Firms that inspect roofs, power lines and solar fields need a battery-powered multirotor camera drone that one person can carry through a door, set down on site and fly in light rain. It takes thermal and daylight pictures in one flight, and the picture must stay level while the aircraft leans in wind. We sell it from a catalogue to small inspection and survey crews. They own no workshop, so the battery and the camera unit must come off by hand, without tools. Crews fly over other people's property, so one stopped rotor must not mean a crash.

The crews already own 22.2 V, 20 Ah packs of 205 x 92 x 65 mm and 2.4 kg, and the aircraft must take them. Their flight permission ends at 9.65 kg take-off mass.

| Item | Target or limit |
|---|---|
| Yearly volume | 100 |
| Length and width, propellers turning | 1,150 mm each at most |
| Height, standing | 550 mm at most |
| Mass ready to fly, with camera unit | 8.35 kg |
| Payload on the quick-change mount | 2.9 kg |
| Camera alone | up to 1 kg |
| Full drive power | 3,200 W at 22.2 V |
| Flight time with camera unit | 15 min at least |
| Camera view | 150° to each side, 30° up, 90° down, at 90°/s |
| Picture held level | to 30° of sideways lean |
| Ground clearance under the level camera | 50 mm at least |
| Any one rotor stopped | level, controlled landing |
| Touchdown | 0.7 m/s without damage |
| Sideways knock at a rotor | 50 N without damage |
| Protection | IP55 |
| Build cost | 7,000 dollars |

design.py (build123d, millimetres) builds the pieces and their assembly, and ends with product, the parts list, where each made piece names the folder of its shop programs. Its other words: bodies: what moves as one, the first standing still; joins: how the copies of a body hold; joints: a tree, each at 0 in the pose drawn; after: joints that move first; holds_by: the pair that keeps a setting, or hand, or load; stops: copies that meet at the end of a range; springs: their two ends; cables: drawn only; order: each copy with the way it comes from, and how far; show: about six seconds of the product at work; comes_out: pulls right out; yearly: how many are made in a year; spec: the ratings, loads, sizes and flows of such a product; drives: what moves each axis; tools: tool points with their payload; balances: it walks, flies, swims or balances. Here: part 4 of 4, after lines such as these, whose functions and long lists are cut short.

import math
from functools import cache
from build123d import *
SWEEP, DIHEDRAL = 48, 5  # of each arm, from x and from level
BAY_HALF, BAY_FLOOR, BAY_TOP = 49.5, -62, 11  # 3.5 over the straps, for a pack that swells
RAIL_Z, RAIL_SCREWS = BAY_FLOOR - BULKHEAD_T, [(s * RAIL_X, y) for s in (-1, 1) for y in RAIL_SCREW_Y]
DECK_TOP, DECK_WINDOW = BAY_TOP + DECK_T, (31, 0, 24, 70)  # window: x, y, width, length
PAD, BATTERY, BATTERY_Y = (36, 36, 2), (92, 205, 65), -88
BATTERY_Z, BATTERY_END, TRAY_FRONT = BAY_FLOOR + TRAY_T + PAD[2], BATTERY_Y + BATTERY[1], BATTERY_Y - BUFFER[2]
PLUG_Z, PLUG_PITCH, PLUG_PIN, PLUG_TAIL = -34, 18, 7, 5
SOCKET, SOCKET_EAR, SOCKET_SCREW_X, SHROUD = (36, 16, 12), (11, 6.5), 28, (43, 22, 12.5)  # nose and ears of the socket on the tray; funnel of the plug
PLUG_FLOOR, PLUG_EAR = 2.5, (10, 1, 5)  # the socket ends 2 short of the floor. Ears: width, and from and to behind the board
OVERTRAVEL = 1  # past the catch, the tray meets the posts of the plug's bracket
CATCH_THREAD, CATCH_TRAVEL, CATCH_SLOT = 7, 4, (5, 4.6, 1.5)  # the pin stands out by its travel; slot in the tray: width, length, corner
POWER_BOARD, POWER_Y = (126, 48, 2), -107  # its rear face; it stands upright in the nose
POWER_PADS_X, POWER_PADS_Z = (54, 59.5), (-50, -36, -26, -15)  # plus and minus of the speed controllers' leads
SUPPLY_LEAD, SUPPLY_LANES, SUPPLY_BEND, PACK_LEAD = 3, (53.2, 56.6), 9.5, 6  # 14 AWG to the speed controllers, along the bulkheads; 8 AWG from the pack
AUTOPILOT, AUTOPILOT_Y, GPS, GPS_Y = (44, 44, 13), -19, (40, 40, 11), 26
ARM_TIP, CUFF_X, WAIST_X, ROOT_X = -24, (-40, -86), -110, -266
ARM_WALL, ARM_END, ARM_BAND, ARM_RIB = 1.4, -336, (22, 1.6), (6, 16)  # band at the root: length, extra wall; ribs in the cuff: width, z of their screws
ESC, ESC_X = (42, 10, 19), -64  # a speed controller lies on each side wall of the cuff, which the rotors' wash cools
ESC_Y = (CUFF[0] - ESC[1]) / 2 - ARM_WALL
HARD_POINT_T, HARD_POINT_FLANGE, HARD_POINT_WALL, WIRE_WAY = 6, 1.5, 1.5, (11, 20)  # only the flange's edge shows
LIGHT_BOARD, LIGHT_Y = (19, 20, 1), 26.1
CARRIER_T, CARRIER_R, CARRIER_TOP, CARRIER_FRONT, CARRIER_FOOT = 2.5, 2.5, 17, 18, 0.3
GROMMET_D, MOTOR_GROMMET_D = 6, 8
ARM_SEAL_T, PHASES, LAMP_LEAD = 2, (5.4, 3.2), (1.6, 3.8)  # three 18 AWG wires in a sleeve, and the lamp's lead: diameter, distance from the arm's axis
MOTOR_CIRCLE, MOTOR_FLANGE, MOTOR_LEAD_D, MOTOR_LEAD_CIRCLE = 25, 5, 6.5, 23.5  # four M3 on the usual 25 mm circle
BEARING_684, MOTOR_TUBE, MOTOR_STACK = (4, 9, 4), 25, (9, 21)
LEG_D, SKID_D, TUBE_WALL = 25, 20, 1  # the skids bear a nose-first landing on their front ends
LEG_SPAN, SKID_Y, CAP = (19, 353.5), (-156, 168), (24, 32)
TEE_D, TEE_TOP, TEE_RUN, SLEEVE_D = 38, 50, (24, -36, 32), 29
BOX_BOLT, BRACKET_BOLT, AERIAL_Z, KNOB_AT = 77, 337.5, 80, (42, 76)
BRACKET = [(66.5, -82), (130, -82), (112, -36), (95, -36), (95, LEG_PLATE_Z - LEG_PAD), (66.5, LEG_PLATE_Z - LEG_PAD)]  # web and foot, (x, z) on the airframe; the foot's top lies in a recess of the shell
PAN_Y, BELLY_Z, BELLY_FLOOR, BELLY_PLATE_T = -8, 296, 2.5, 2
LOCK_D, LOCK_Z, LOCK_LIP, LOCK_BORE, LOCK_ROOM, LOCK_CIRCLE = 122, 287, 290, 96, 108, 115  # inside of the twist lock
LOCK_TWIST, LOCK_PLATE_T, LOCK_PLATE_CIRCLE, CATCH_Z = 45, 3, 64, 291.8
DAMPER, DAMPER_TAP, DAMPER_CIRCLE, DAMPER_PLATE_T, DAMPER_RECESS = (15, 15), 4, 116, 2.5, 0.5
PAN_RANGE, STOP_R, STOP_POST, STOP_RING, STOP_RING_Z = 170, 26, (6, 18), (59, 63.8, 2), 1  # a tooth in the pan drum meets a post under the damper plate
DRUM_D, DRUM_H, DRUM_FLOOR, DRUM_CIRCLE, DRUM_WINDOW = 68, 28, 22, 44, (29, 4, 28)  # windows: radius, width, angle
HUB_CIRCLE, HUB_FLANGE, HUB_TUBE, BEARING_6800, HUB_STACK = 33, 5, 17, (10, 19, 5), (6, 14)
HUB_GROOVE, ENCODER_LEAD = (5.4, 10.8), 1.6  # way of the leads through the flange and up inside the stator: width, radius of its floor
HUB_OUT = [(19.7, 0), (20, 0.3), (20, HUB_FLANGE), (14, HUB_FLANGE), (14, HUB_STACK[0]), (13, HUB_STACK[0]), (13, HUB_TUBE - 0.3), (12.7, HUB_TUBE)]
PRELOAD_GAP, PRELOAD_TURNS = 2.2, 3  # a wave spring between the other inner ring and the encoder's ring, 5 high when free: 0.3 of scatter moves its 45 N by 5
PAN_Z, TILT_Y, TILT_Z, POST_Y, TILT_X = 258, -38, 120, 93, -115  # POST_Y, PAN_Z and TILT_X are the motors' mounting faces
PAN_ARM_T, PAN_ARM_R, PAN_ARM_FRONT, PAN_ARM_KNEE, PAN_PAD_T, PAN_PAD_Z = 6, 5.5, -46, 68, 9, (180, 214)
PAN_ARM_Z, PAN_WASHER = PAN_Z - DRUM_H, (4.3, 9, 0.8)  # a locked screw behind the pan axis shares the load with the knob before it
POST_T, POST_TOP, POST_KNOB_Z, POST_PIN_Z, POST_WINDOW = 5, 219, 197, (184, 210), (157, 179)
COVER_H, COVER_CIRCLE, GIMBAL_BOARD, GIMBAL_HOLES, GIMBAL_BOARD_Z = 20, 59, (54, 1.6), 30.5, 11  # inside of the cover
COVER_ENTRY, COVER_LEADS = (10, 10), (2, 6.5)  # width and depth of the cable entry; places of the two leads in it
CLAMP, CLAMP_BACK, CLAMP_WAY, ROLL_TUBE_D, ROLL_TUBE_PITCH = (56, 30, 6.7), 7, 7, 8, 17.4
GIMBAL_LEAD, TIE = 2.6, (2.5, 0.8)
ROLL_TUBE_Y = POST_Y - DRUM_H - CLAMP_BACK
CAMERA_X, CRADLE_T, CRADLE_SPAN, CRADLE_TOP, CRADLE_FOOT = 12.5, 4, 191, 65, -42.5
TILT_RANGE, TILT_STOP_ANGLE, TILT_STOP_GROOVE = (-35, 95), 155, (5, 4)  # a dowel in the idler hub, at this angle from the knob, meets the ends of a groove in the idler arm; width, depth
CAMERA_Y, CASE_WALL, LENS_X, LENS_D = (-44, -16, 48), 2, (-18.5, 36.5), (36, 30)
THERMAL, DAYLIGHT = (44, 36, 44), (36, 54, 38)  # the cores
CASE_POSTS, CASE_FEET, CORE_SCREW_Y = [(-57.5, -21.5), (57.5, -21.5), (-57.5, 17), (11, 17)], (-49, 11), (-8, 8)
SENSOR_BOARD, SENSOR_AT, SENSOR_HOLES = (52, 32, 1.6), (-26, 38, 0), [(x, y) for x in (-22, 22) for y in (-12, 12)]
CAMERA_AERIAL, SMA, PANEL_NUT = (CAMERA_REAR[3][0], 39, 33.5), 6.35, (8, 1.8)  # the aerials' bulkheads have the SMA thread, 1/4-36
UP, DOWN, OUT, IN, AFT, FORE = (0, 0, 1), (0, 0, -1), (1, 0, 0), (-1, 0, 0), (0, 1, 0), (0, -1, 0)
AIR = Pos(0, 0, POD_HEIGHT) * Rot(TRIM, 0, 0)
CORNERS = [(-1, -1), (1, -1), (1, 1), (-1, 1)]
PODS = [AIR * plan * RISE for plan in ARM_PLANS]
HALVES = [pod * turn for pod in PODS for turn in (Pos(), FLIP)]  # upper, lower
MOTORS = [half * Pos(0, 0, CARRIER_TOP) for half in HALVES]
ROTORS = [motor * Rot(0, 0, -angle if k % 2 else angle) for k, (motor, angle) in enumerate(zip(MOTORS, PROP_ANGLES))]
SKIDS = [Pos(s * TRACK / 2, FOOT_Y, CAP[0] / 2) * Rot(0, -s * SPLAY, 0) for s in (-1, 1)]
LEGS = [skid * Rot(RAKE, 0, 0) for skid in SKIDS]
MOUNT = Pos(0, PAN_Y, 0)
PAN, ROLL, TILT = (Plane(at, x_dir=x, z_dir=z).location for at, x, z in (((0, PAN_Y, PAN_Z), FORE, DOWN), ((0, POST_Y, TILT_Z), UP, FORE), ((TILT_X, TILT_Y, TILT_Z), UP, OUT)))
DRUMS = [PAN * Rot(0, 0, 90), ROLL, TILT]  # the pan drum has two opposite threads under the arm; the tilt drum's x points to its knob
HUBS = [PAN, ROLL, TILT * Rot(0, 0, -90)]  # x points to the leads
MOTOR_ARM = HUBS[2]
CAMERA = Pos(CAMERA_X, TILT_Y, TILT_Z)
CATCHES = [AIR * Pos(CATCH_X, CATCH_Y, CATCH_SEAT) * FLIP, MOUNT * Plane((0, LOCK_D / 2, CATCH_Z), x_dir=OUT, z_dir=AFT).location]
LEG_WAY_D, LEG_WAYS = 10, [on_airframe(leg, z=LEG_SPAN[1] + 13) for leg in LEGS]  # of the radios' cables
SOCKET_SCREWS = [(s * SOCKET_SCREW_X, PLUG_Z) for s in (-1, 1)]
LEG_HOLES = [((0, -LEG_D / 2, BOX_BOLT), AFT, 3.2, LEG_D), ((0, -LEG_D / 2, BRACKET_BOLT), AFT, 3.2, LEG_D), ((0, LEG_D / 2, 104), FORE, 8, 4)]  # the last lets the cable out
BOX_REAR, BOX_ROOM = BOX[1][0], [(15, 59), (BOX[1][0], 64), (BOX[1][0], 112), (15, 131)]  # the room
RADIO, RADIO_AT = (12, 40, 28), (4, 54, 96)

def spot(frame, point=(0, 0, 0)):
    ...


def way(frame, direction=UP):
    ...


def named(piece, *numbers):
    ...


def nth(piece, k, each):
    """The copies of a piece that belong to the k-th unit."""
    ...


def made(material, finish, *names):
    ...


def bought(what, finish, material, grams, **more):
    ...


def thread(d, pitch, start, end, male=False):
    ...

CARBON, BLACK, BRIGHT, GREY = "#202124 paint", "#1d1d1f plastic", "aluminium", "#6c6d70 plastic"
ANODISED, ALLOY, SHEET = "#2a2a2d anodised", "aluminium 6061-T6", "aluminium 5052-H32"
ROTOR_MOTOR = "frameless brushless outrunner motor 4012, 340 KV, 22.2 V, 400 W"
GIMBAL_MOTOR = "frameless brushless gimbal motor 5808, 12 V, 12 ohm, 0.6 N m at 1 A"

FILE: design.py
ENCODER, CATCH = "magnetic encoder ring and reader 15, bore 10, absolute 14 bit", "miniature index plunger M6, pin 3, travel 4, spring 4 to 10 N, no rest position"
SMA_BUSH = thread(SMA, 0.706, (0, 0, 0), (0, 0, -5), True)
BATTERY_CONNECTOR, PAYLOAD_CONNECTOR = "anti-spark blind-mate connector, 2 poles, 7 mm, 150 A", "spring-pin connector, 12 poles, 5 A: power, control and video"
# Screws that go into metal are set with threadlocker, except the thumb screws and those with lock nuts
BLACK_SCREWS = {"Hatch screw": "ISO7380 M3x8", "Propeller screw": "ISO7380 M3x10", "Bracket screw": "ISO10642 M4x18", "Isolator screw": "TAPPING 2.9x13", "Damper screw": "ISO7380 M4x6", "Box screw": "TAPPING 2.2x6.5",
                "Cover screw": "ISO4762 M3x20", "Clamp screw": "ISO4762 M4x20", "Tilt motor screw": "ISO4762 M3x12", "Pan screw": "ISO4762 M4x12", "Camera screw": "ISO10642 M4x12", "Case screw": "TAPPING 2.9x9.5"}
STANDARD = {"Hatch insert": "INSERT M3x4", "Hatch washer": "NYLON M3", "Catch insert": "INSERT M6x6", "Rail insert": "INSERT M3x4", "Rail screw": "ISO10642 M3x6", "Deck nut": "CLINCH M3",
            "Deck screw": "ISO7380 M3x8", "Door screw": "TAPPING 2.9x9.5", "Power board screw": "ISO4762 M3x10", "Plug screw": "ISO10642 M3x6", "Carrier screw": "ISO10642 M3x10",
            "Socket screw": "ISO10642 M3x8", "Upper arm screw": "ISO10642 M4x10", "Lower arm screw": "ISO10642 M4x16", "Hard point screw": "ISO10642 M3x25",
            "Tie screw": "ISO7380 M3x6", "Stop screw": "ISO4762 M3x12", "Stop pin": "ISO2338 4x10", "Pan washer": "ISO7089 M4",
            "Motor screw": "ISO7380 M3x8", "Motor bearing outer": "BEARING 684", "Motor bearing inner": "BEARING 684", "Motor clip": "DIN6799 3.2", "Leg nut": "ISO10511 M3",
            "Lock ring screw": "ISO7380 M3x12", "Lock plate screw": "ISO7380 M3x6", "Pan motor screw": "ISO4762 M3x22", "Gimbal bearing outer": "BEARING 6800", "Gimbal bearing inner": "BEARING 6800",
            "Idler bearing outer": "BEARING 6800", "Idler bearing inner": "BEARING 6800", "Roll motor screw": "ISO4762 M3x10", "Gimbal board screw": "TAPPING 2.2x6.5", "Guide pin": "ISO2338 4x10",
            "Camera insert": "INSERT M4x6", "Thermal screw": "ISO10642 M3x12", "Daylight screw": "ISO10642 M3x16", "Sensor board screw": "TAPPING 2.2x6.5",
            "Thermal seal": "ORING 36x3", "Daylight seal": "ORING 30x3"}
PIECES = {
    **made("ASA", CARBON, "Lower shell", "Upper shell"),
    **made("PA12", CARBON, "Battery door"),
    **made("aluminium A356", CARBON, "Arm", "Right bracket", "Left bracket"),
    **made("PC-ABS", BLACK, "Pod half"),
    **made("PA12", "#3a3b3e paint", "Hatch"),
    **made("PA12", BLACK, "Tee", "Isolator lid", "Isolator bowl", "Controller cover"),
    **made("PA12", "#333436 plastic", "Control box", "Video box", "Box cap"),
    **made("PA12", GREY, "Camera rear", "Camera front"),
    "Green lens": {"folder": "lens", "material": "PC", "finish": "#8fd435 plastic"},
    "Blue lens": {"folder": "lens", "material": "PC", "finish": "#4d9be6 plastic"},
    **made("foam", "black foam", "Door gasket", "Lock gasket", "Case gasket"),
    **made("rubber EPDM", "black rubber", "Arm seal", "Cover seal"),
    **made("FR4", "green", "Power board", "Light board", "Gimbal board", "Sensor board"),
    **made(SHEET, BRIGHT, "Right bulkhead", "Left bulkhead", "Battery tray", "Motor carrier", "Carrier tie", "Belly plate"),
    **made(ALLOY, BRIGHT, "Deck", "Leg plate", "Plug bracket", "Stop ring", "Motor bell", "Clamp disc", "Lock ring", "Lock plate", "Gimbal drum", "Gimbal hub", "Motor arm"),
    **made(ALLOY, ANODISED, "Hard point", "Motor base", "Leg", "Skid", "Damper plate", "Pan arm", "Drop post", "Tube clamp", "Roll tube", "Corner block", "Idler arm", "Cradle plate", "Tray foot", "Camera tray"),
    **made("stainless steel 420", "stainless steel", "Motor shaft"),
    **made("stainless steel 303", "stainless steel", "Gimbal spindle"),
    **made("stainless steel 303", "blackened steel", "Idler hub"),
    **{name: {"bought": size, "finish": "blackened steel"} for name, size in BLACK_SCREWS.items()},
    **{name: {"bought": size, "finish": "stainless steel"} for name, size in (("Pod screw", "ISO4762 M2.5x6"), ("Leg bolt", "ISO7380 M3x35"), ("Foot screw", "ISO4762 M3x12"))},
    **{name: {"bought": size} for name, size in STANDARD.items()},
    "Hatch gasket": bought("self-adhesive silicone foam tape 3.5 x 1.5", "black foam", "foam", 1),
    "Static vent": bought("self-adhesive water-repellent vent mesh 12", "white plastic", "woven polyester", 0.05),
    "Speed controller": bought("brushless speed controller, 6S, 40 A, sensorless, with 12 V lamp output and heat spreader", BLACK, "coated circuit board", 32),
    "Damping pad": bought("self-adhesive damping foam 36 x 36 x 2", "black foam", "foam", 1),
    "Battery stop": bought("self-adhesive foam pad 36 x 18 x 6", "black foam", "foam", 1.2),
    "Battery buffer": bought("self-adhesive foam strip 86 x 12 x 1", "black foam", "foam", 0.3),
    "Flight controller": bought("flight controller, 5 V 2 W, two inertial units, barometer, 8 motor outputs", "#8a8d91 plastic", "cased circuit board", 45),
    "GPS receiver": bought("GPS receiver with compass, 5 V 0.3 W", "white plastic", "cased circuit board", 28),
    "Battery": bought("lithium polymer battery pack 6S, 22.2 V, 20 Ah, 15 C, with protection and thermistor", "#39465c plastic", "pouch cells", 2380),
    "Battery plug": bought(BATTERY_CONNECTOR + ", shrouded plug with nuts in its ears", "yellow plastic", "gilt brass in nylon", 16,
                           threads=[thread(3, 0.5, (x, 0, PLUG_EAR[2]), (x, 0, PLUG_EAR[1] + 0.4)) for x, _ in SOCKET_SCREWS]),
    "Battery socket": bought(BATTERY_CONNECTOR + ", socket with floating nuts", "yellow plastic", "gilt brass in nylon", 16,
                             threads=[thread(3, 0.5, (x, 0, 0.5), (x, 0, SOCKET_EAR[1])) for x, _ in SOCKET_SCREWS]),
    "Battery strap": bought("hook-and-loop strap 20 x 350", "black fabric", "fabric", 5),
    "Catch body": bought(CATCH, "blackened steel", "steel", 2.4, threads=[thread(6, 1, (0, 0, 0), (0, 0, -CATCH_THREAD), True)]),
    "Catch pin": bought(CATCH, BLACK, "steel pin with a PA6 knob", 2.2),
    "Motor stator": bought(ROTOR_MOTOR, "steel", "silicon steel", 50),
    "Motor winding": bought(ROTOR_MOTOR, "copper", "copper", 32),
    "Motor magnets": bought(ROTOR_MOTOR, "steel", "steel and neodymium", 36),
    **{name: bought(f"slit rubber cable bush for a {hole} mm hole, bore {bore_}", "black rubber", "rubber", grams) for name, hole, bore_, grams in (
        ("Grommet", MOTOR_GROMMET_D, 6, 0.1), ("Post grommet", GROMMET_D, 4.6, 0.1), ("Leg bush", LEG_WAY_D, 2.7, 0.3), ("Camera bush", LEG_WAY_D, 2.4, 0.3), ("Clamp bush", CLAMP_WAY, 5.7, 0.3))},
    **{name: bought("cable tie 2.5 x 100, black", BLACK, "PA6", 0.2, flexible=True) for name in ("Arm tie", "Tube tie")},
    "Motor shim": bought("shim ring 4 x 6 x 1, steel", "steel", "steel", 0.1),  # picked to leave 0.1 of end play
    "Upper propeller": bought("carbon propeller 16 x 5.4 inch, anticlockwise", "#2b2c2f plastic", "carbon composite", 26),
    "Lower propeller": bought("carbon propeller 16 x 5.4 inch, clockwise", "#2b2c2f plastic", "carbon composite", 26),
    "Control radio": bought("radio receiver and telemetry modem, 2.4 GHz, 5 V 1 W", "steel", "cased circuit board", 18),
    "Video transmitter": bought("video transmitter, 5.8 GHz, 12 V 2 W", "steel", "cased circuit board", 22),
    "Control aerial": bought("elbow whip aerial 100 mm on an SMA bulkhead", BLACK, "brass in TPE", 12, threads=[SMA_BUSH]),
    "Video aerial": bought("elbow whip aerial 165 mm on an SMA bulkhead", BLACK, "brass in TPE", 17, threads=[SMA_BUSH]),
    "Camera aerial": bought("stub aerial 50 mm on an SMA bulkhead", BLACK, "brass in TPE", 8, threads=[SMA_BUSH]),
    "Aerial nut": bought("SMA bulkhead nut 1/4-36, with its toothed washer", "brass", "brass", 0.4, threads=[thread(SMA, 0.706, (0, 0, 0), (0, 0, PANEL_NUT[1]))]),
    "Channel switch": bought("rotary channel switch with knob, 6 mm bush, 5 V", BLACK, "nylon", 3, threads=[thread(6, 0.75, (0, 0, 0), (0, 0, -9), True)]),
    "Switch nut": bought("panel nut M6 x 0.75, with its toothed washer", "brass", "brass", 0.4, threads=[thread(6, 0.75, (0, 0, 0), (0, 0, PANEL_NUT[1]))]),
    "Skid cap": bought("rubber end cap for 20 mm tube, 32 long", "black rubber", "rubber", 5.8),
    "Payload socket": bought(PAYLOAD_CONNECTOR + ", socket", BLACK, "gilt brass in nylon", 12),
    "Payload plug": bought(PAYLOAD_CONNECTOR + ", plug", BLACK, "gilt brass in nylon", 6),
    "Damper": bought("silicone buffer mount 15 x 15 M4, 30 Shore A, two tapped holes", "black rubber", "silicone", 6, threads=[thread(4, 0.7, (0, 0, z), (0, 0, z + s * DAMPER_TAP)) for z, s in ((0, 1), (DAMPER[1], -1))]),
    "Pan spacer": bought("aluminium round spacer M3 x 15, plain, outside 6", BRIGHT, "aluminium", 0.8),
    "Stop post": bought("stainless round standoff M3 x 18, tapped through, outside 6", "stainless steel", "stainless steel", 3, threads=[thread(3, 0.5, (0, 0, 0), (0, 0, STOP_POST[1]))]),
    "Gimbal stator": bought(GIMBAL_MOTOR, "steel", "silicon steel", 62),
    "Gimbal winding": bought(GIMBAL_MOTOR, "copper", "copper", 34),
    "Gimbal magnets": bought(GIMBAL_MOTOR, "steel", "steel and neodymium", 30),
    "Encoder reader": bought(ENCODER, "green", "circuit board", 2),
    "Encoder ring": bought(ENCODER, "steel", "neodymium on a steel hub", 2.1),
    "Wave washer": bought("wave spring washer 10 x 14 x 0.3, three turns crest to crest, free height 5, 45 N at 2.2 high", "steel", "spring steel", 0.4, flexible=True),
    "Spindle clip": bought("shaft circlip DIN 471 10 x 1, groove 9.6 x 1.1", "blackened steel", "spring steel", 0.43, flexible=True),
    "Idler cap": bought("self-adhesive cover cap for a 17 mm hole", BLACK, "PA6", 0.5),
    "Short knob": bought("lobed thumb screw M4 x 10, head 20", BLACK, "steel stud in PA6", 3.5, threads=[thread(4, 0.7, (0, 0, 0), (0, 0, -10), True)]),
    "Long knob": bought("lobed thumb screw M4 x 12, head 20", BLACK, "steel stud in PA6", 3.7, threads=[thread(4, 0.7, (0, 0, 0), (0, 0, -12), True)]),

    **{name: bought(what, BLACK, "aluminium case", grams, threads=[thread(3, 0.5, (0, y, -size[2] / 2), (0, y, 6 - size[2] / 2)) for y in CORE_SCREW_Y]) for name, what, grams, size in (
        ("Thermal core", "thermal camera core 640 x 512 with lens, 5 V 1.2 W", 112, THERMAL), ("Daylight core", "HD camera block with zoom lens and radio link for its settings, 12 V 2 W", 135, DAYLIGHT))},
    "Thermal lens": bought("germanium front lens 33", "#101012 plastic", "glass", 8),
    "Daylight lens": bought("coated front lens 20", "#0c2a24 plastic", "glass", 2),
}


def propeller_of(k):
    return f"{'Upper' if k % 2 else 'Lower'} propeller-{(k + 1) // 2}"


def lenses_of(k):
    """Pod halves 1, 2, 7 and 8 are on the green side."""
    return nth("Green lens", k if k < 3 else k - 4, 2) if k in (1, 2, 7, 8) else nth("Blue lens", k - 2, 2)


def drum_of(k):
    return [f"{piece}-{k}" for piece in ("Gimbal drum", "Gimbal magnets", "Gimbal spindle", "Encoder ring", "Wave washer", "Spindle clip")] + nth("Gimbal bearing inner", k, 2)


def hub_of(k):
    return [f"{piece}-{k}" for piece in ("Gimbal hub", "Gimbal stator", "Gimbal winding", "Encoder reader")] + nth("Gimbal bearing outer", k, 2)


TWELVE, EIGHT, SIX, FOUR, THREE, TWO = (range(1, count + 1) for count in (12, 8, 6, 4, 3, 2))
BODIES = {
    "frame": ["Lower shell-1"],
    **{f"rotor {k}": [*(f"{piece}-{k}" for piece in ("Motor bell", "Motor magnets", "Motor shaft", "Motor shim", "Clamp disc")), propeller_of(k),
                      *(name for piece in ("Motor clip", "Motor bearing inner", "Propeller screw") for name in nth(piece, k, 2))] for k in EIGHT},
    "battery": ["Battery tray-1", "Battery door-1", "Battery stop-1", "Battery-1", "Battery socket-1", *named("Socket screw", *TWO), *named("Battery buffer", *THREE), *named("Door screw", *FOUR), *named("Damping pad", 3, 4), *named("Battery strap", 1, 2)],
    "battery catch": ["Catch pin-1"],
    "payload catch": ["Catch pin-2"],
    "pan": [*drum_of(1), *hub_of(2), "Pan arm-1", "Drop post-1", "Controller cover-1", "Gimbal board-1", *named("Guide pin", 3, 4), "Long knob-1", "Short knob-3", "Post grommet-1", "Arm tie-1",
            "Stop ring-1", "Pan washer-1", "Pan screw-1", "Cover seal-1", *named("Roll motor screw", *FOUR), *named("Gimbal board screw", *FOUR), *named("Cover screw", *TWO)],
    "roll": [*drum_of(2), *hub_of(3), "Motor arm-1", "Idler arm-1", "Idler bearing outer-1", "Idler cap-1", "Clamp bush-1", "Tube tie-1", *named("Long knob", 2, 3), *named("Tilt motor screw", *FOUR),
             *(name for piece in ("Tube clamp", "Clamp screw", "Roll tube", "Corner block") for name in named(piece, *TWO))],
    "tilt": [*drum_of(3), "Aerial nut-3", "Camera bush-1", *named("Guide pin", *TWO), *named("Long knob", 4, 5),
             *(f"{piece}-1" for piece in ("Idler hub", "Stop pin", "Idler bearing inner", "Camera tray", "Camera rear", "Camera front", "Case gasket", "Thermal seal", "Daylight seal", "Thermal core", "Daylight core", "Thermal lens", "Daylight lens", "Sensor board", "Camera aerial")),
             *(name for piece in ("Cradle plate", "Short knob", "Tray foot", "Camera screw", "Camera insert", "Thermal screw", "Daylight screw") for name in named(piece, *TWO)),
             *(name for piece in ("Foot screw", "Case screw", "Sensor board screw") for name in named(piece, *FOUR))],
}


def joined(kind, to, *names):
    return [[name, to, kind] for name in names]


JOINS = [
    # Two-part polyurethane bonds and seals the shells' lap and the arms' roots; the joints are dressed and touched up with the hull's paint
    ["Upper shell-1", "Lower shell-1", "glue"], *(join for shell in ("Lower shell-1", "Upper shell-1") for join in joined("glue", shell, *named("Arm", *FOUR))),
    *joined("glue", "Lower shell-1", "Belly plate-1", "Payload socket-1", "Door gasket-1", "Static vent-1"),
    ["Hatch gasket-1", "Upper shell-1", "glue"], *joined("press", "Upper shell-1", *named("Hatch insert", *SIX)),
    *joined("press", "Lower shell-1", "Catch insert-1", *named("Rail insert", *FOUR), *named("Leg bush", *TWO)),  # inserts are knurled and set hot
    *joined("press", "Right bulkhead-1", *named("Deck nut", 1, 2)), *joined("press", "Left bulkhead-1", *named("Deck nut", 3, 4)),
    # The speed controllers lie on heat-conducting adhesive pads and the radios on plain ones, which peel
    *(join for k in FOUR for join in joined("glue", f"Arm-{k}", *nth("Speed controller", k, 2))),
    ["Control radio-1", "Box cap-1", "glue"], ["Video transmitter-1", "Box cap-2", "glue"],
    *joined("glue", "Damping pad-1", "Deck-1", "Flight controller-1"), *joined("glue", "Damping pad-2", "Deck-1", "GPS receiver-1"),
    ["Battery plug-1", "Power board-1", "solder"],
    *joined("glue", "Battery tray-1", "Battery stop-1", *named("Damping pad", 3, 4)), *joined("glue", "Battery-1", *named("Battery buffer", *THREE)),
    *joined("tie", "Battery-1", *named("Battery strap", *TWO)), *joined("tie", "Battery tray-1", *named("Battery strap", *TWO)),
    *([f"Arm seal-{k}", f"Hard point-{k}", "press"] for k in FOUR),
    *(join for k in EIGHT for join in (
        *joined("glue", f"Pod half-{k}", *lenses_of(k)), [f"Motor stator-{k}", f"Motor base-{k}", "glue"], [f"Motor magnets-{k}", f"Motor bell-{k}", "glue"],
        *joined("press", f"Motor base-{k}", *nth("Motor bearing outer", k, 2)), [f"Motor bell-{k}", f"Motor shaft-{k}", "press"],
        *joined("snap", f"Motor shaft-{k}", *nth("Motor clip", k, 2)), [f"Grommet-{k}", f"Motor carrier-{k}", "press"])),
    *(join for k in TWO for join in (*joined("glue", f"Tee-{k}", f"Leg-{k}", f"Skid-{k}"), *joined("press", f"Skid-{k}", *nth("Skid cap", k, 2)))),
    ["Leg-1", "Right bracket-1", "glue"], ["Leg-2", "Left bracket-1", "glue"],
    *joined("glue", "Isolator lid-1", "Payload plug-1", "Lock gasket-1"), ["Stop ring-1", "Gimbal drum-1", "glue"], ["Cover seal-1", "Controller cover-1", "glue"],
    ["Post grommet-1", "Drop post-1", "press"], ["Clamp bush-1", "Tube clamp-2", "press"], ["Arm tie-1", "Pan arm-1", "tie"], ["Tube tie-1", "Roll tube-2", "tie"],
    *(join for k in THREE for join in (
        *joined("glue", f"Gimbal hub-{k}", f"Gimbal stator-{k}", f"Encoder reader-{k}"), [f"Gimbal magnets-{k}", f"Gimbal drum-{k}", "glue"], [f"Encoder ring-{k}", f"Gimbal spindle-{k}", "glue"],
        *joined("press", f"Gimbal hub-{k}", *nth("Gimbal bearing outer", k, 2)), [f"Gimbal spindle-{k}", f"Gimbal drum-{k}", "press"],
        [f"Spindle clip-{k}", f"Gimbal spindle-{k}", "snap"])),
    *([f"Guide pin-{k}", seat, "press"] for k, seat in enumerate(("Gimbal drum-3", "Idler hub-1", "Pan arm-1", "Pan arm-1"), 1)),
    *(join for k in TWO for join in joined("glue", f"Roll tube-{k}", *named("Corner block", *TWO))),
    ["Idler bearing outer-1", "Idler arm-1", "press"], ["Idler cap-1", "Idler arm-1", "glue"], ["Idler bearing inner-1", "Idler hub-1", "glue"], ["Stop pin-1", "Idler hub-1", "press"],
    *joined("press", "Camera rear-1", "Camera bush-1", *named("Camera insert", *TWO)), ["Case gasket-1", "Camera rear-1", "glue"],
    ["Thermal lens-1", "Thermal core-1", "glue"], ["Daylight lens-1", "Daylight core-1", "glue"],  # the cores come with their lenses fitted
]


def put(names, frame=Pos(), direction=None, travel=40):
    names = [names] if isinstance(names, str) else list(names)
    return {"put": names, "from": way(frame, direction), "travel": travel} if direction else {"put": names}


def put_by(name, frame, *moves):
    """Round a corner; the moves lead from its place outward."""
    return {"put": [name], "path": [[round(v, 3) for v in (frame * Pos(move)).position - frame.position] for move in moves]}


def group(name, *steps):
    return {"group": name, "steps": list(steps)}


def motor_steps(k):
    motor, (low, high) = MOTORS[k - 1], (2 * k - 1, 2 * k)
    return [
        group(f"shaft {k}", put(f"Motor shaft-{k}"), put(f"Motor clip-{high}", ROTORS[k - 1], IN, 30)),
        group(f"bell {k}", put(f"Motor bell-{k}"), put(f"@shaft {k}", motor, UP), put(f"Motor magnets-{k}", motor, DOWN), put(f"Motor shim-{k}", motor, DOWN)),
        group(f"motor {k}", put(f"Motor base-{k}"), put([f"Motor bearing outer-{low}", f"Motor bearing inner-{low}"], motor, DOWN),
              put([f"Motor bearing outer-{high}", f"Motor bearing inner-{high}"], motor, UP), put([f"Motor stator-{k}", f"Motor winding-{k}"], motor, UP), put(f"@bell {k}", motor, UP), put(f"Motor clip-{low}", ROTORS[k - 1], IN, 30),
              put(f"Motor carrier-{k}", motor, DOWN), put(f"Grommet-{k}", motor, DOWN), put(nth("Motor screw", k, 4), motor, DOWN)),
        put(f"@motor {k}", motor, OUT, 60), put(nth("Carrier screw", k, 2), motor, OUT, 60)]


def pod_steps(k):
    half, (first, second) = HALVES[k - 1], lenses_of(k)
    return [group(f"pod half {k}", put(f"Pod half-{k}"), put(first, half, AFT, 10), put(second, half, FORE, 10)), put(f"@pod half {k}", half, UP, 60), put(nth("Pod screw", k, 2), half, OUT, 20)]


def arm_tip_steps(k):
    pod, upper, lower = PODS[k - 1], 2 * k - 1, 2 * k
    return [*(put(names, pod, OUT) for names in (f"Hard point-{k}", nth("Hard point screw", k, 2), f"Arm seal-{k}")), *motor_steps(lower), *motor_steps(upper),
            put(f"Carrier tie-{k}", pod, OUT), put(nth("Tie screw", k, 2), pod, OUT), *pod_steps(lower),
            *(put_by(board, pod, (0, 0, LIGHT_BOARD[1] / 2 + 1), (0, side * 30, 0)) for board, side in zip(nth("Light board", k, 2), (1, -1))), *pod_steps(upper)]


def propeller_steps(k):
    return [put(names, MOTORS[k - 1], UP, 20) for names in (propeller_of(k), f"Clamp disc-{k}", nth("Propeller screw", k, 2))]


def leg_steps(k, side, box, radio, aerial):
    leg, skid, bolts = LEGS[k - 1], SKIDS[k - 1], (2 * k - 1, 2 * k)
    return [
        group(f"radio {k}", put(f"Box cap-{k}"), put(aerial, leg, AFT), put(f"Aerial nut-{k}", leg, FORE), put(radio, leg, IN)),
        group(f"leg {k}", put(f"Leg-{k}"), put(box, leg, DOWN, 130), put(f"Leg bolt-{bolts[0]}", leg, FORE), put(f"Leg nut-{bolts[0]}", leg, AFT, 80),
              *([put("Channel switch-1", leg, OUT), put_by("Switch nut-1", leg, (-10, 0, 0), (0, 60, 0))] if k == 1 else []),
              put(f"@radio {k}", leg, AFT, 60), put(nth("Box screw", k, 2), leg, AFT), put(f"Tee-{k}", leg, DOWN), put(f"Skid-{k}", skid, FORE, 130),
              put(f"Skid cap-{bolts[0]}", skid, FORE), put(f"Skid cap-{bolts[1]}", skid, AFT),
              put(f"{side} bracket-1", leg, UP, 60), put(f"Leg bolt-{bolts[1]}", leg, FORE), put(f"Leg nut-{bolts[1]}", leg, AFT, 20)),
        put(f"@leg {k}", AIR, DOWN, 60), put(nth("Bracket screw", k, 4), AIR, DOWN, 20)]


def gimbal_motor_steps(k):
    hub, (low, high) = HUBS[k - 1], (2 * k - 1, 2 * k)
    return [
        group(f"drum {k}", put(f"Gimbal drum-{k}"), put(f"Gimbal spindle-{k}", hub, UP), put(f"Gimbal magnets-{k}", hub, DOWN), put(f"Encoder ring-{k}", hub, DOWN), put(f"Wave washer-{k}", hub, DOWN),
              *([put("Guide pin-1", hub, UP)] if k == 3 else [])),
        group(f"gimbal motor {k}", put(f"Gimbal hub-{k}"), put([f"Gimbal bearing outer-{low}", f"Gimbal bearing inner-{low}"], hub, DOWN),
              put([f"Gimbal bearing outer-{high}", f"Gimbal bearing inner-{high}"], hub, UP), put([f"Gimbal stator-{k}", f"Gimbal winding-{k}"], hub, UP), put(f"Encoder reader-{k}", hub, UP),
              put(f"@drum {k}", hub, UP), put(f"Spindle clip-{k}", hub, DOWN), *([put("Stop ring-1", hub, DOWN)] if k == 1 else []))]


def cradle_steps(k, inward):
    outward = tuple(-v for v in inward)
    return [put(f"Cradle plate-{k}", direction=inward), put(f"Short knob-{k}", direction=inward), put(f"Tray foot-{k}", direction=inward), put(nth("Foot screw", k, 2), direction=outward)]


PAYLOAD_STEPS = [
    *(step for k in THREE for step in gimbal_motor_steps(k)),
    group("camera front", put("Camera front-1"), put(["Thermal seal-1", "Daylight seal-1"], direction=AFT, travel=100)),
    group("camera", put("Camera rear-1"), put("Camera bush-1", direction=IN), put(named("Camera insert", *TWO), direction=DOWN), put("Sensor board-1", direction=FORE, travel=70), put(named("Sensor board screw", *FOUR), direction=FORE, travel=70),
          put("Camera aerial-1", direction=OUT), put_by("Aerial nut-3", CAMERA, (-8, 0, 0), (0, -12, 0), (0, 0, -25), (0, -60, 0)), put("Thermal core-1", direction=FORE), put("Daylight core-1", direction=FORE, travel=60), put(["Thermal lens-1", "Daylight lens-1"], direction=FORE),
          put([*named("Thermal screw", *TWO), *named("Daylight screw", *TWO)], direction=DOWN), put("Case gasket-1", direction=FORE, travel=70),
          put("@camera front", direction=FORE, travel=120), put(named("Case screw", *FOUR), direction=AFT),
          put("Camera tray-1", direction=DOWN), put(named("Camera screw", *TWO), direction=DOWN)),
    group("motor side", put("Motor arm-1"), put("@gimbal motor 3", direction=OUT), put(named("Tilt motor screw", *FOUR), direction=IN), *cradle_steps(1, OUT)),
    group("idler hub", put("Idler hub-1"), put("Guide pin-2", direction=IN), put("Stop pin-1", direction=IN)),
    group("idler side", put("Idler arm-1"), put(["Idler bearing outer-1", "Idler bearing inner-1"], direction=IN), put("@idler hub", direction=IN),
          put("Idler cap-1", direction=OUT), *cradle_steps(2, IN)),
    group("controller", put("Controller cover-1"), put("Gimbal board-1", direction=FORE), put(named("Gimbal board screw", *FOUR), direction=FORE), put("Cover seal-1", direction=FORE)),
    group("post", put("Drop post-1"), put("Post grommet-1", direction=AFT), put("@gimbal motor 2", direction=FORE), put(named("Roll motor screw", *FOUR), direction=AFT), put("@controller", direction=AFT), put(named("Cover screw", *TWO), direction=AFT)),
    group("lid", put("Isolator lid-1"), put("Lock plate-1", direction=UP), put(named("Lock plate screw", *SIX), direction=DOWN), put(["Payload plug-1", "Lock gasket-1"], direction=UP)),
    group("payload", put("Damper plate-1"), put(named("Damper", *SIX), direction=DOWN), put(named("Damper screw", *range(7, 13)), direction=UP),
          put([*named("Pan spacer", *FOUR), "Stop post-1"], direction=DOWN), put("Stop screw-1", direction=UP), put("@gimbal motor 1", direction=DOWN), put(named("Pan motor screw", *FOUR), direction=UP),
          put("Isolator bowl-1", direction=DOWN, travel=60), put(named("Damper screw", *SIX), direction=DOWN), put("@lid", direction=UP), put(named("Isolator screw", *SIX), direction=DOWN),
          put("Pan arm-1", direction=DOWN), put(["Long knob-1", "Pan washer-1"], direction=DOWN), put("Pan screw-1", direction=DOWN),
          put(named("Guide pin", 3, 4), direction=AFT), put("@post", direction=AFT, travel=60), put("Short knob-3", direction=AFT),
          put("Tube clamp-1", direction=FORE), put(named("Roll tube", *TWO), direction=FORE), put("Tube clamp-2", direction=FORE), put(named("Clamp screw", *TWO), direction=FORE), put("Clamp bush-1", direction=FORE),
          *(step for k, side, outward in ((1, "motor", IN), (2, "idler", OUT)) for step in (
              put(f"Corner block-{k}", direction=outward), put(f"@{side} side", direction=outward, travel=100), put(f"Long knob-{k + 1}", direction=outward))),
          put("@camera", direction=FORE, travel=120), put(named("Long knob", 4, 5), direction=DOWN), {"put": ["Arm tie-1", "Tube tie-1"], "in_place": "tied"}),
    {**put("@payload", direction=DOWN, travel=320), "turn": {"at": spot(MOUNT), "axis": UP, "angle": LOCK_TWIST}},
    put(["Catch body-2", "Catch pin-2"], direction=AFT, travel=30),
]
# The hard points, the brackets' ribs and both ends of the radio boxes are bedded in a non-setting sealant, and come apart without a broken bond.
# Service: the hull stays shut, like a monocoque; the avionics are reached through the hatch, and the power board through the hatch and the battery's bay.
# A pod's speed controllers are drawn out of the cuff, once its motors and hard point are off.
ORDER = [
    group("power", put("Power board-1"), put("Battery plug-1", AIR, AFT)),
    *(group(f"arm {k}", put(f"Arm-{k}"), put(nth("Speed controller", k, 2), PODS[k - 1], OUT, 50)) for k in FOUR),
    group("core", put("Deck-1"), put(["Right bulkhead-1", "Left bulkhead-1"], AIR, DOWN), put(named("Deck nut", *FOUR), AIR, DOWN), put(named("Deck screw", *FOUR), AIR, UP),
          put("Plug bracket-1", AIR, AFT), put("@power", AIR, FORE), put(named("Plug screw", *TWO), AIR, AFT), put(named("Power board screw", *FOUR), AIR, FORE),
          *(put(f"@arm {k}", AIR, DOWN, 90) for k in FOUR), put(named("Upper arm screw", *TWELVE), AIR, UP), put("Leg plate-1", AIR, DOWN), put(named("Lower arm screw", *TWELVE), AIR, DOWN),
          put(named("Damping pad", *TWO), AIR, UP), put(["Flight controller-1", "GPS receiver-1"], AIR, UP)),
    put("Lower shell-1"), put("Catch insert-1", AIR, DOWN), put(["Belly plate-1", "Payload socket-1"], direction=UP, travel=70), put("Lock ring-1", direction=DOWN), put(named("Lock ring screw", *SIX), direction=UP, travel=70),
    put(["Static vent-1", *named("Rail insert", *FOUR)], AIR, UP, 60), put(named("Leg bush", *TWO), AIR, DOWN, 50),
    put("@core", AIR, UP, 60), put(named("Rail screw", *FOUR), AIR, UP, 60),
    group("canopy", put("Upper shell-1"), put(named("Hatch insert", *SIX), AIR, UP), put("Hatch gasket-1", AIR, UP)),
    put("@canopy", AIR, UP, 80), put("Door gasket-1", AIR, AFT),
    *(step for k in FOUR for step in arm_tip_steps(k)),
    *leg_steps(1, "Right", "Control box-1", "Control radio-1", "Control aerial-1"), *leg_steps(2, "Left", "Video box-1", "Video transmitter-1", "Video aerial-1"),
    put("Hatch-1", AIR, UP), put(named("Hatch washer", *SIX), AIR, UP), put(named("Hatch screw", *SIX), AIR, UP),
    group("cells", put("Battery-1"), put("Battery buffer-1", AIR, FORE), put(named("Battery buffer", 2, 3), AIR, AFT)),
    group("battery pack", put("Battery tray-1"), put("Battery socket-1", AIR, FORE), put(named("Socket screw", *TWO), AIR, AFT),
          put("Battery door-1", AIR, AFT), put(named("Door screw", *FOUR), AIR, FORE), put("Battery stop-1", AIR, FORE),
          put(named("Damping pad", 3, 4), AIR, UP), put("@cells", AIR, UP, 80), {"put": named("Battery strap", *TWO), "in_place": "tied"}),
    # In use the catch stays in the shell and is pulled while the pack slides
    put("@battery pack", AIR, AFT, 240), put(["Catch body-1", "Catch pin-1"], AIR, DOWN, 20),
    *PAYLOAD_STEPS,
    *(step for k in EIGHT for step in propeller_steps(k)),
]


def via(frame, *points, body="frame"):
    """Points (place, direction) of a cable's way."""
    return [[body, spot(frame, place), way(frame, direction)] for place, direction in points]


def cable(d, colour, *stretches):
    return {"d": d, "finish": f"{colour} rubber", "through": [point for stretch in stretches for point in stretch]}


def supply_lead(k, pole):
    """From its pad on the power board along the bulkhead, round into the arm's root, and on to a speed controller."""
    (sx, sy), upper, half, (y, z) = CORNERS[(k - 1) // 2], k % 2, HALVES[k - 1], (5, 2.5 - 5 * pole)
    pad, lane, turn = POWER_PADS_Z[(2 if upper else 1) if sy < 0 else (3 if upper else 0)], SUPPLY_LANES[pole], math.radians(90 - sy * SWEEP)
    mouth = (AIR.inverse() * half * Pos(ARM_END, y, z)).position
    start = mouth.Y - (abs(mouth.X) - lane) / math.tan(turn) - SUPPLY_BEND * math.tan(turn / 2)
    bend = [((sx * (lane + SUPPLY_BEND * (1 - math.cos(a))), start + SUPPLY_BEND * math.sin(a), mouth.Z), (sx * math.sin(a), math.cos(a), 0)) for a in (0, turn / 2, turn)]
    run = [((sx * lane, at, level), AFT) for at, level in ([(-76, mouth.Z)] if sy < 0 else [(-76, 0.65 * pad - 10), (-25, 0.65 * pad - 10)])]
    return (via(AIR, ((sx * POWER_PADS_X[pole], POWER_Y, pad), AFT), *run, *bend)
            + via(half, ((ARM_END + 20, y, z), OUT), ((WAIST_X - 6, y, z), OUT), ((ESC_X - ESC[0] / 2, ESC_Y - 3, z), (1, 0.3, 0))))


def arm_cables(k):
    """Leads of one speed controller: supply, command, three phases in one sleeve, and a light board."""
    (sx, sy), upper, half, face = CORNERS[(k - 1) // 2], k % 2, HALVES[k - 1], ESC_Y - ESC[1] / 2
    lead_x, seal_x = -MOTOR_LEAD_CIRCLE / 2, ARM_TIP - HARD_POINT_T
    phases = via(half, ((ESC_X, face, 4), (1, -0.6, 0)), ((seal_x - 4, 0, PHASES[1]), OUT), ((seal_x + 3, 0, PHASES[1]), OUT), ((lead_x, 0, CARRIER_TOP), UP), ((lead_x, 0, CARRIER_TOP + MOTOR_STACK[0] - 2.5), UP))
    light = via(half, ((ESC_X + ESC[0] / 2, face + 1, 0), (1, -0.6, 0)), ((seal_x, LAMP_LEAD[1], 0), OUT), ((ARM_TIP + 3, LAMP_LEAD[1], 0), OUT), ((0, LIGHT_Y, 0), AFT))
    y, top = AUTOPILOT_Y + (7 if sy < 0 else 15) + 2 * upper, DECK_TOP + 3
    command = (via(AIR, ((sx * AUTOPILOT[0] / 2, y, top + 2), (sx, 0, 0)), ((sx * 61, y, top - 1), (sx, 0, 0)), ((sx * 70, y, top - 10), DOWN), ((sx * 70, sy * 20, -22), (0, sy, -0.5)))
               + via(half, ((ARM_END + 2, 9, 0), OUT), ((WAIST_X - 6, 9, 0), OUT), ((ESC_X - ESC[0] / 2, ESC_Y + 1, 0), (1, 0.3, 0))))
    return [cable(SUPPLY_LEAD, "red", supply_lead(k, 0)), cable(SUPPLY_LEAD, "black", supply_lead(k, 1)), cable(PHASES[0], "black", phases), cable(LAMP_LEAD[0], "white", light), cable(1.6, "white", command)]


def radio_cables(k):
    leg, sx, (x, y, z) = LEGS[k], 2 * k - 1, RADIO_AT
    window, top = LEG_HOLES[2][0][2], DECK_TOP + 3
    return [cable(3, "black", via(leg, ((x, y - RADIO[1] / 2, z + 4), FORE), ((0, LEG_D / 2, window), FORE), ((5, 0, window + 22), UP), ((5, 0, BRACKET_BOLT), UP), ((0, 0, LEG_SPAN[1]), UP)),
                  via(AIR, ((*LEG_WAYS[k], BRACKET[3][1] + 2), UP), ((sx * 78, -7, 8), (-sx, 0, 0.9)), ((sx * 60, -7, top), (-sx, 0, 0)), ((sx * AUTOPILOT[0] / 2, -7, top + 4), (-sx, 0, 0)))),
            cable(1.8, "black", via(leg, ((x, y + 4, z - RADIO[2] / 2), DOWN), ((2, y + 10, AERIAL_Z - 6), AFT), ((0, BOX_REAR - 3, AERIAL_Z), AFT)))]


def pan_run(side, socket):
    """Down the pan spindle, along the pan arm and the post, through the cover's seal and into a socket of the controller, (x, z) about the roll axis."""
    under, back, sill, pad = PAN_ARM_Z - PAN_ARM_T - 1.6, POST_Y + POST_T, POST_WINDOW[0] + 8, POST_Y - PAN_PAD_T - 2
    x, beside, entry, rim = 1.5 * side, 6 * side, (COVER_LEADS[0] * side, back + COVER_LEADS[1]), TILT_Z + DRUM_D / 2
    return via(Pos(), ((x, PAN_Y, PAN_ARM_Z + 1), DOWN), ((2 * x, PAN_Y + 9, under - 1), (0.4 * side, 1, 0)), ((beside + side / 2, PAN_Y + DRUM_CIRCLE / 2, under), AFT), ((beside, 60, under), AFT),
               ((beside, 73, under - 8.5), (0, 1, -1)), ((beside, pad, 197), DOWN), ((beside, pad, sill + 12), DOWN), ((x, POST_Y, sill), AFT), ((x, back - 1.5, sill), AFT),
               ((*entry, rim + 3), DOWN), ((*entry, rim - 3), DOWN), ((socket[0], back + GIMBAL_BOARD_Z, TILT_Z + socket[1]), (0, 1, -1)), body="pan")


def to_winding(k):
    """A gimbal motor's lead, from its winding out through the hub's groove."""
    return via(HUBS[k], ((HUB_OUT[1][0] + 1, 0, HUB_STACK[0] - 2.5), (-1, 0, -0.7)), ((HUB_CIRCLE / 2, 0, -4), DOWN), body=("frame", "pan", "roll")[k])


def encoder_lead(k):
    """Three cores leave the motor's lead in the hub's flange, and run up the groove inside the stator to the reader."""
    r = HUB_GROOVE[1] + 1.1
    return cable(ENCODER_LEAD, "grey", via(HUBS[k], ((HUB_CIRCLE / 2, 0, 0), (-1, 0, 0.6)), ((r, 0, HUB_STACK[0]), UP), ((r, 0, HUB_TUBE), UP), body=("frame", "pan", "roll")[k]))


def roll_run(z):
    """From the controller through the roll spindle, along the upper tube and into the motor arm."""
    frame, front, tied, floor = Pos(0, 0, TILT_Z + z), ROLL_TUBE_Y - 16.5, ROLL_TUBE_Y - (ROLL_TUBE_D + GIMBAL_LEAD) / 2, TILT_X - 8.6
    return (via(frame, ((0, POST_Y + POST_T + GIMBAL_BOARD_Z, -3.7 * z), FORE), ((0, POST_Y + POST_T, 0), FORE), body="pan")
            + via(frame, ((0, ROLL_TUBE_Y - CLAMP_BACK - 1, 0), FORE), ((-10, front, 2), IN), ((-62, tied, ROLL_TUBE_PITCH / 2), IN), ((-80, tied, ROLL_TUBE_PITCH / 2), IN),
                  ((TILT_X, 30, 2), (-1, -1, 0)), ((floor, 10, 0), FORE), body="roll"))

# Supply: 22.2 V, 20 Ah battery, 144 A peak, by two 8 AWG leads and the blind-mate connector to the power board; pulling the tray isolates everything.
#   22.2 V: eight 40 A speed controllers in the arms' cuffs (18 A each, red and black leads); each drives one rotor motor (three 18 AWG phases in a sleeve) and one light board (12 V, 20 mA).
#   5 V, 1 A, twice: flight controller (loom over the deck), and through it the GPS receiver, the control radio (cable in the right leg) with its channel switch, and the controllers' command inputs.
#   12 V, 5 A: through a 1 A fuse the video transmitter (0.2 A, by the loom and the cable in the left leg); through a 5 A fuse the payload connector, and by the pan spindle the gimbal board (3.3 A at the peak).
#   Gimbal board: three drivers (1 A each at the peak) and three encoder inputs (3.3 V from a switching converter), one six-core cable each to the pan, roll and tilt motor;
#   one cable through both spindles to the sensor board, which feeds the two cores. There are no brakes and no fans; the rotors are stopped by the radio's disarm command or the controllers' timeout.
# The pack has its own protection. The fuses between it and the speed controllers are still to come: one in each controller's lead, and a slower one in the pack's.
# Each lead ends in a plug, the phases in bullet connectors inside the pod; plugs, and the slack behind them, are left off
# Seals and bushes are slit. The four leads that pass a spindle, and the roll motor's, are threaded with crimped contacts, which then click into their housings.
CABLES = [
    *(lead for k in EIGHT for lead in arm_cables(k)), *(lead for k in (0, 1) for lead in radio_cables(k)), *(encoder_lead(k) for k in range(3)),
    *(cable(PACK_LEAD, colour, via(AIR, ((s * SOCKET_SCREW_X, TRAY_FRONT - 5.5, PLUG_Z + SOCKET[1] / 2), UP), ((s * 20, BATTERY_Y, -3), (-0.7 * s, 0.6, 0.7)), body="battery")) for s, colour in ((-1, "red"), (1, "black"))),
    cable(1.2, "grey", via(LEGS[0], ((SLEEVE_D / 2 - 9.3, *KNOB_AT), IN), ((0, KNOB_AT[0], RADIO_AT[2] - RADIO[2] / 2), UP))),
    cable(3.5, "grey", via(AIR, ((0, POWER_Y, -15), AFT), ((0, -95, -2), UP), ((0, -82, 12.5), (0, 1, 0.2)), ((0, AUTOPILOT_Y - AUTOPILOT[1] / 2, DECK_TOP + 6), AFT))),
    cable(2, "grey", via(AIR, ((0, AUTOPILOT_Y + AUTOPILOT[1] / 2, DECK_TOP + 6), AFT), ((0, GPS_Y - GPS[1] / 2, DECK_TOP + 6), AFT))),
    cable(3.5, "grey", via(AIR, ((0, POWER_Y, -53.5), AFT), ((0, -97, -61), (0, 0.5, -1)), ((0, -78, -70.5), AFT), ((0, -42, -74), AFT)), via(MOUNT, ((0, -15, BELLY_Z + 7), AFT))),
    cable(GIMBAL_LEAD, "black", via(MOUNT, ((1.5, 0, LOCK_LIP - 5), DOWN), ((1.5, 0, PAN_Z), DOWN)), pan_run(1, (3, 14.5))),
    cable(GIMBAL_LEAD, "black", to_winding(0), via(MOUNT, ((-0.7, -HUB_CIRCLE / 4, PAN_Z + 11.3), AFT), ((-1.5, 0, PAN_Z + 3), DOWN)), pan_run(-1, (-6.8, 23))),
    cable(GIMBAL_LEAD, "black", to_winding(1), via(ROLL, ((23, -6.8, -POST_T - GIMBAL_BOARD_Z), (1, -1, -1)), body="pan")),
    cable(GIMBAL_LEAD, "black", roll_run(1.5), via(MOTOR_ARM, ((HUB_CIRCLE / 2 + 9, 0.8, -8.6), IN), body="roll"), [[body, at, [-v for v in heading]] for body, at, heading in to_winding(2)[::-1]]),
    cable(GIMBAL_LEAD, "black", roll_run(-1.5), via(MOTOR_ARM, ((9, 0, -8.6), IN), ((0, 0, 0), UP), body="roll"),
          via(CAMERA, ((-CRADLE_SPAN / 2, 0, 0), OUT), ((-64, 0, 0), OUT), ((-47, 18, 0), AFT), ((-47, SENSOR_AT[1] - SENSOR_BOARD[2], 0), AFT), body="tilt")),
    cable(2, "grey", via(CAMERA, ((LENS_X[0], THERMAL[1] - 22, 0), AFT), ((LENS_X[0], SENSOR_AT[1] - SENSOR_BOARD[2], 0), AFT), body="tilt")),
    cable(2, "grey", via(CAMERA, ((LENS_X[1] - DAYLIGHT[0] / 2, 24, 0), IN), ((4, 24, 0), IN), ((-5, SENSOR_AT[1] - SENSOR_BOARD[2], 0), AFT), body="tilt")),
    cable(1.8, "black", via(CAMERA * Pos(CAMERA_AERIAL), ((-5, 0, 0), IN), ((-11, 0, -6), DOWN), ((-5, 0, -13), OUT), ((34, 0, -15), (1, 0, -0.4)), body="tilt"),
          via(CAMERA, ((LENS_X[1], DAYLIGHT[1] - 22, 10), FORE), body="tilt")),
]

product = {
    "name": "Coaxial eight-rotor camera drone",
    "yearly": 100,
    "pieces": PIECES,
    "bodies": BODIES,
    "joins": JOINS,
    "joints": [
        *({"name": f"rotor {k}", "type": "hinge", "on": "frame", "moves": f"rotor {k}", "at": spot(MOTORS[k - 1]), "axis": way(MOTORS[k - 1])} for k in EIGHT),
        {"name": "pan", "type": "hinge", "on": "frame", "moves": "pan", "at": spot(PAN), "axis": UP, "range": [-PAN_RANGE, PAN_RANGE]},
        {"name": "roll", "type": "hinge", "on": "pan", "moves": "roll", "at": spot(ROLL), "axis": AFT, "range": [-35, 35]},
        {"name": "tilt", "type": "hinge", "on": "roll", "moves": "tilt", "at": spot(TILT), "axis": OUT, "range": list(TILT_RANGE)},
        # Both catches are pulled by hand to fit or free their load, and spring back. The payload's twist is a step of the order, not a joint
        *({"name": name, "type": "slide", "on": "frame", "moves": name, "at": spot(CATCHES[k - 1]), "axis": way(CATCHES[k - 1]), "range": [0, CATCH_TRAVEL], "holds_by": [f"Catch pin-{k}", f"Catch body-{k}"]}
          for k, name in enumerate(("battery catch", "payload catch"), 1)),
        {"name": "battery", "type": "slide", "on": "frame", "moves": "battery", "at": spot(AIR, (0, 0, BAY_FLOOR)), "axis": way(AIR, AFT), "range": [-OVERTRAVEL, 230], "comes_out": True,
         "after": {"battery catch": CATCH_TRAVEL}, "holds_by": ["Catch pin-1", "Battery tray-1"]},
    ],
    "stops": [*({"joint": "pan", "at": s * PAN_RANGE, "between": ["Stop ring-1", "Stop post-1"]} for s in (-1, 1)),
              *({"joint": "tilt", "at": end, "between": ["Stop pin-1", "Idler arm-1"]} for end in TILT_RANGE),
              {"joint": "battery", "at": -OVERTRAVEL, "between": ["Battery tray-1", "Plug bracket-1"]}],
    "springs": [{"copy": f"Wave washer-{k}", **{end: [body, spot(DRUMS[k - 1], (0, 0, z))] for end, z in (("from", HUB_TUBE), ("to", HUB_TUBE + PRELOAD_GAP))}} for k, body in enumerate(("pan", "roll", "tilt"), 1)],
    # Direct drives. A rotor gives 0.028 N m an ampere: 0.5 at 18 A. A gimbal motor gives 0.6 N m at 1 A, and its controller limits its travel.
    "drives": [
        *({"joint": f"rotor {k}", "by": [f"Motor stator-{k}", f"Motor magnets-{k}"], "rated": 0.5, "peak": 0.6, "speed": 37200} for k in EIGHT),
        *({"joint": joint, "by": [f"Gimbal stator-{k}", f"Gimbal magnets-{k}"], "rated": 0.4, "peak": 0.6, "speed": 90} for k, joint in enumerate(("pan", "roll", "tilt"), 1)),
    ],
    "tools": [{"on": "Camera tray-1", "at": spot(CAMERA), "payload_kg": 1}, {"on": "Lock ring-1", "at": spot(MOUNT, (0, 0, LOCK_Z)), "payload_kg": 2.9}],
    "balances": True,
    "cables": CABLES,
    "order": ORDER,
    "show": [{"move": {**{f"rotor {k}": 720 * turn for k in EIGHT}, "pan": pan, "roll": roll, "tilt": tilt}, "seconds": 1.5, "steady": True}
             for turn, (pan, roll, tilt) in enumerate(((-90, 0, 45), (0, 20, 85), (90, -20, 30), (0, 0, 0)), 1)],
    # A landing at 0.7 m/s gives 6 g.
    "spec": {"grams": 8350, "volts": 22.2, "watts": 3200, "ip": 55,
             "loads": [*({"on": f"Motor carrier-{k}", "newtons": 20, "way": way(PODS[(k - 1) // 2]), "at": spot(MOTORS[k - 1])} for k in TWO),
                       {"on": "Hard point-2", "newtons": 50, "way": way(PODS[1], AFT), "at": spot(PODS[1])},
                       {"on": "Leg plate-1", "newtons": 550, "way": DOWN, "at": spot(AIR, (0, 0, RAIL_Z))},
                       {"on": "Lock plate-1", "newtons": 29, "way": DOWN, "at": spot(MOUNT, (0, 0, LOCK_LIP))}]},
}
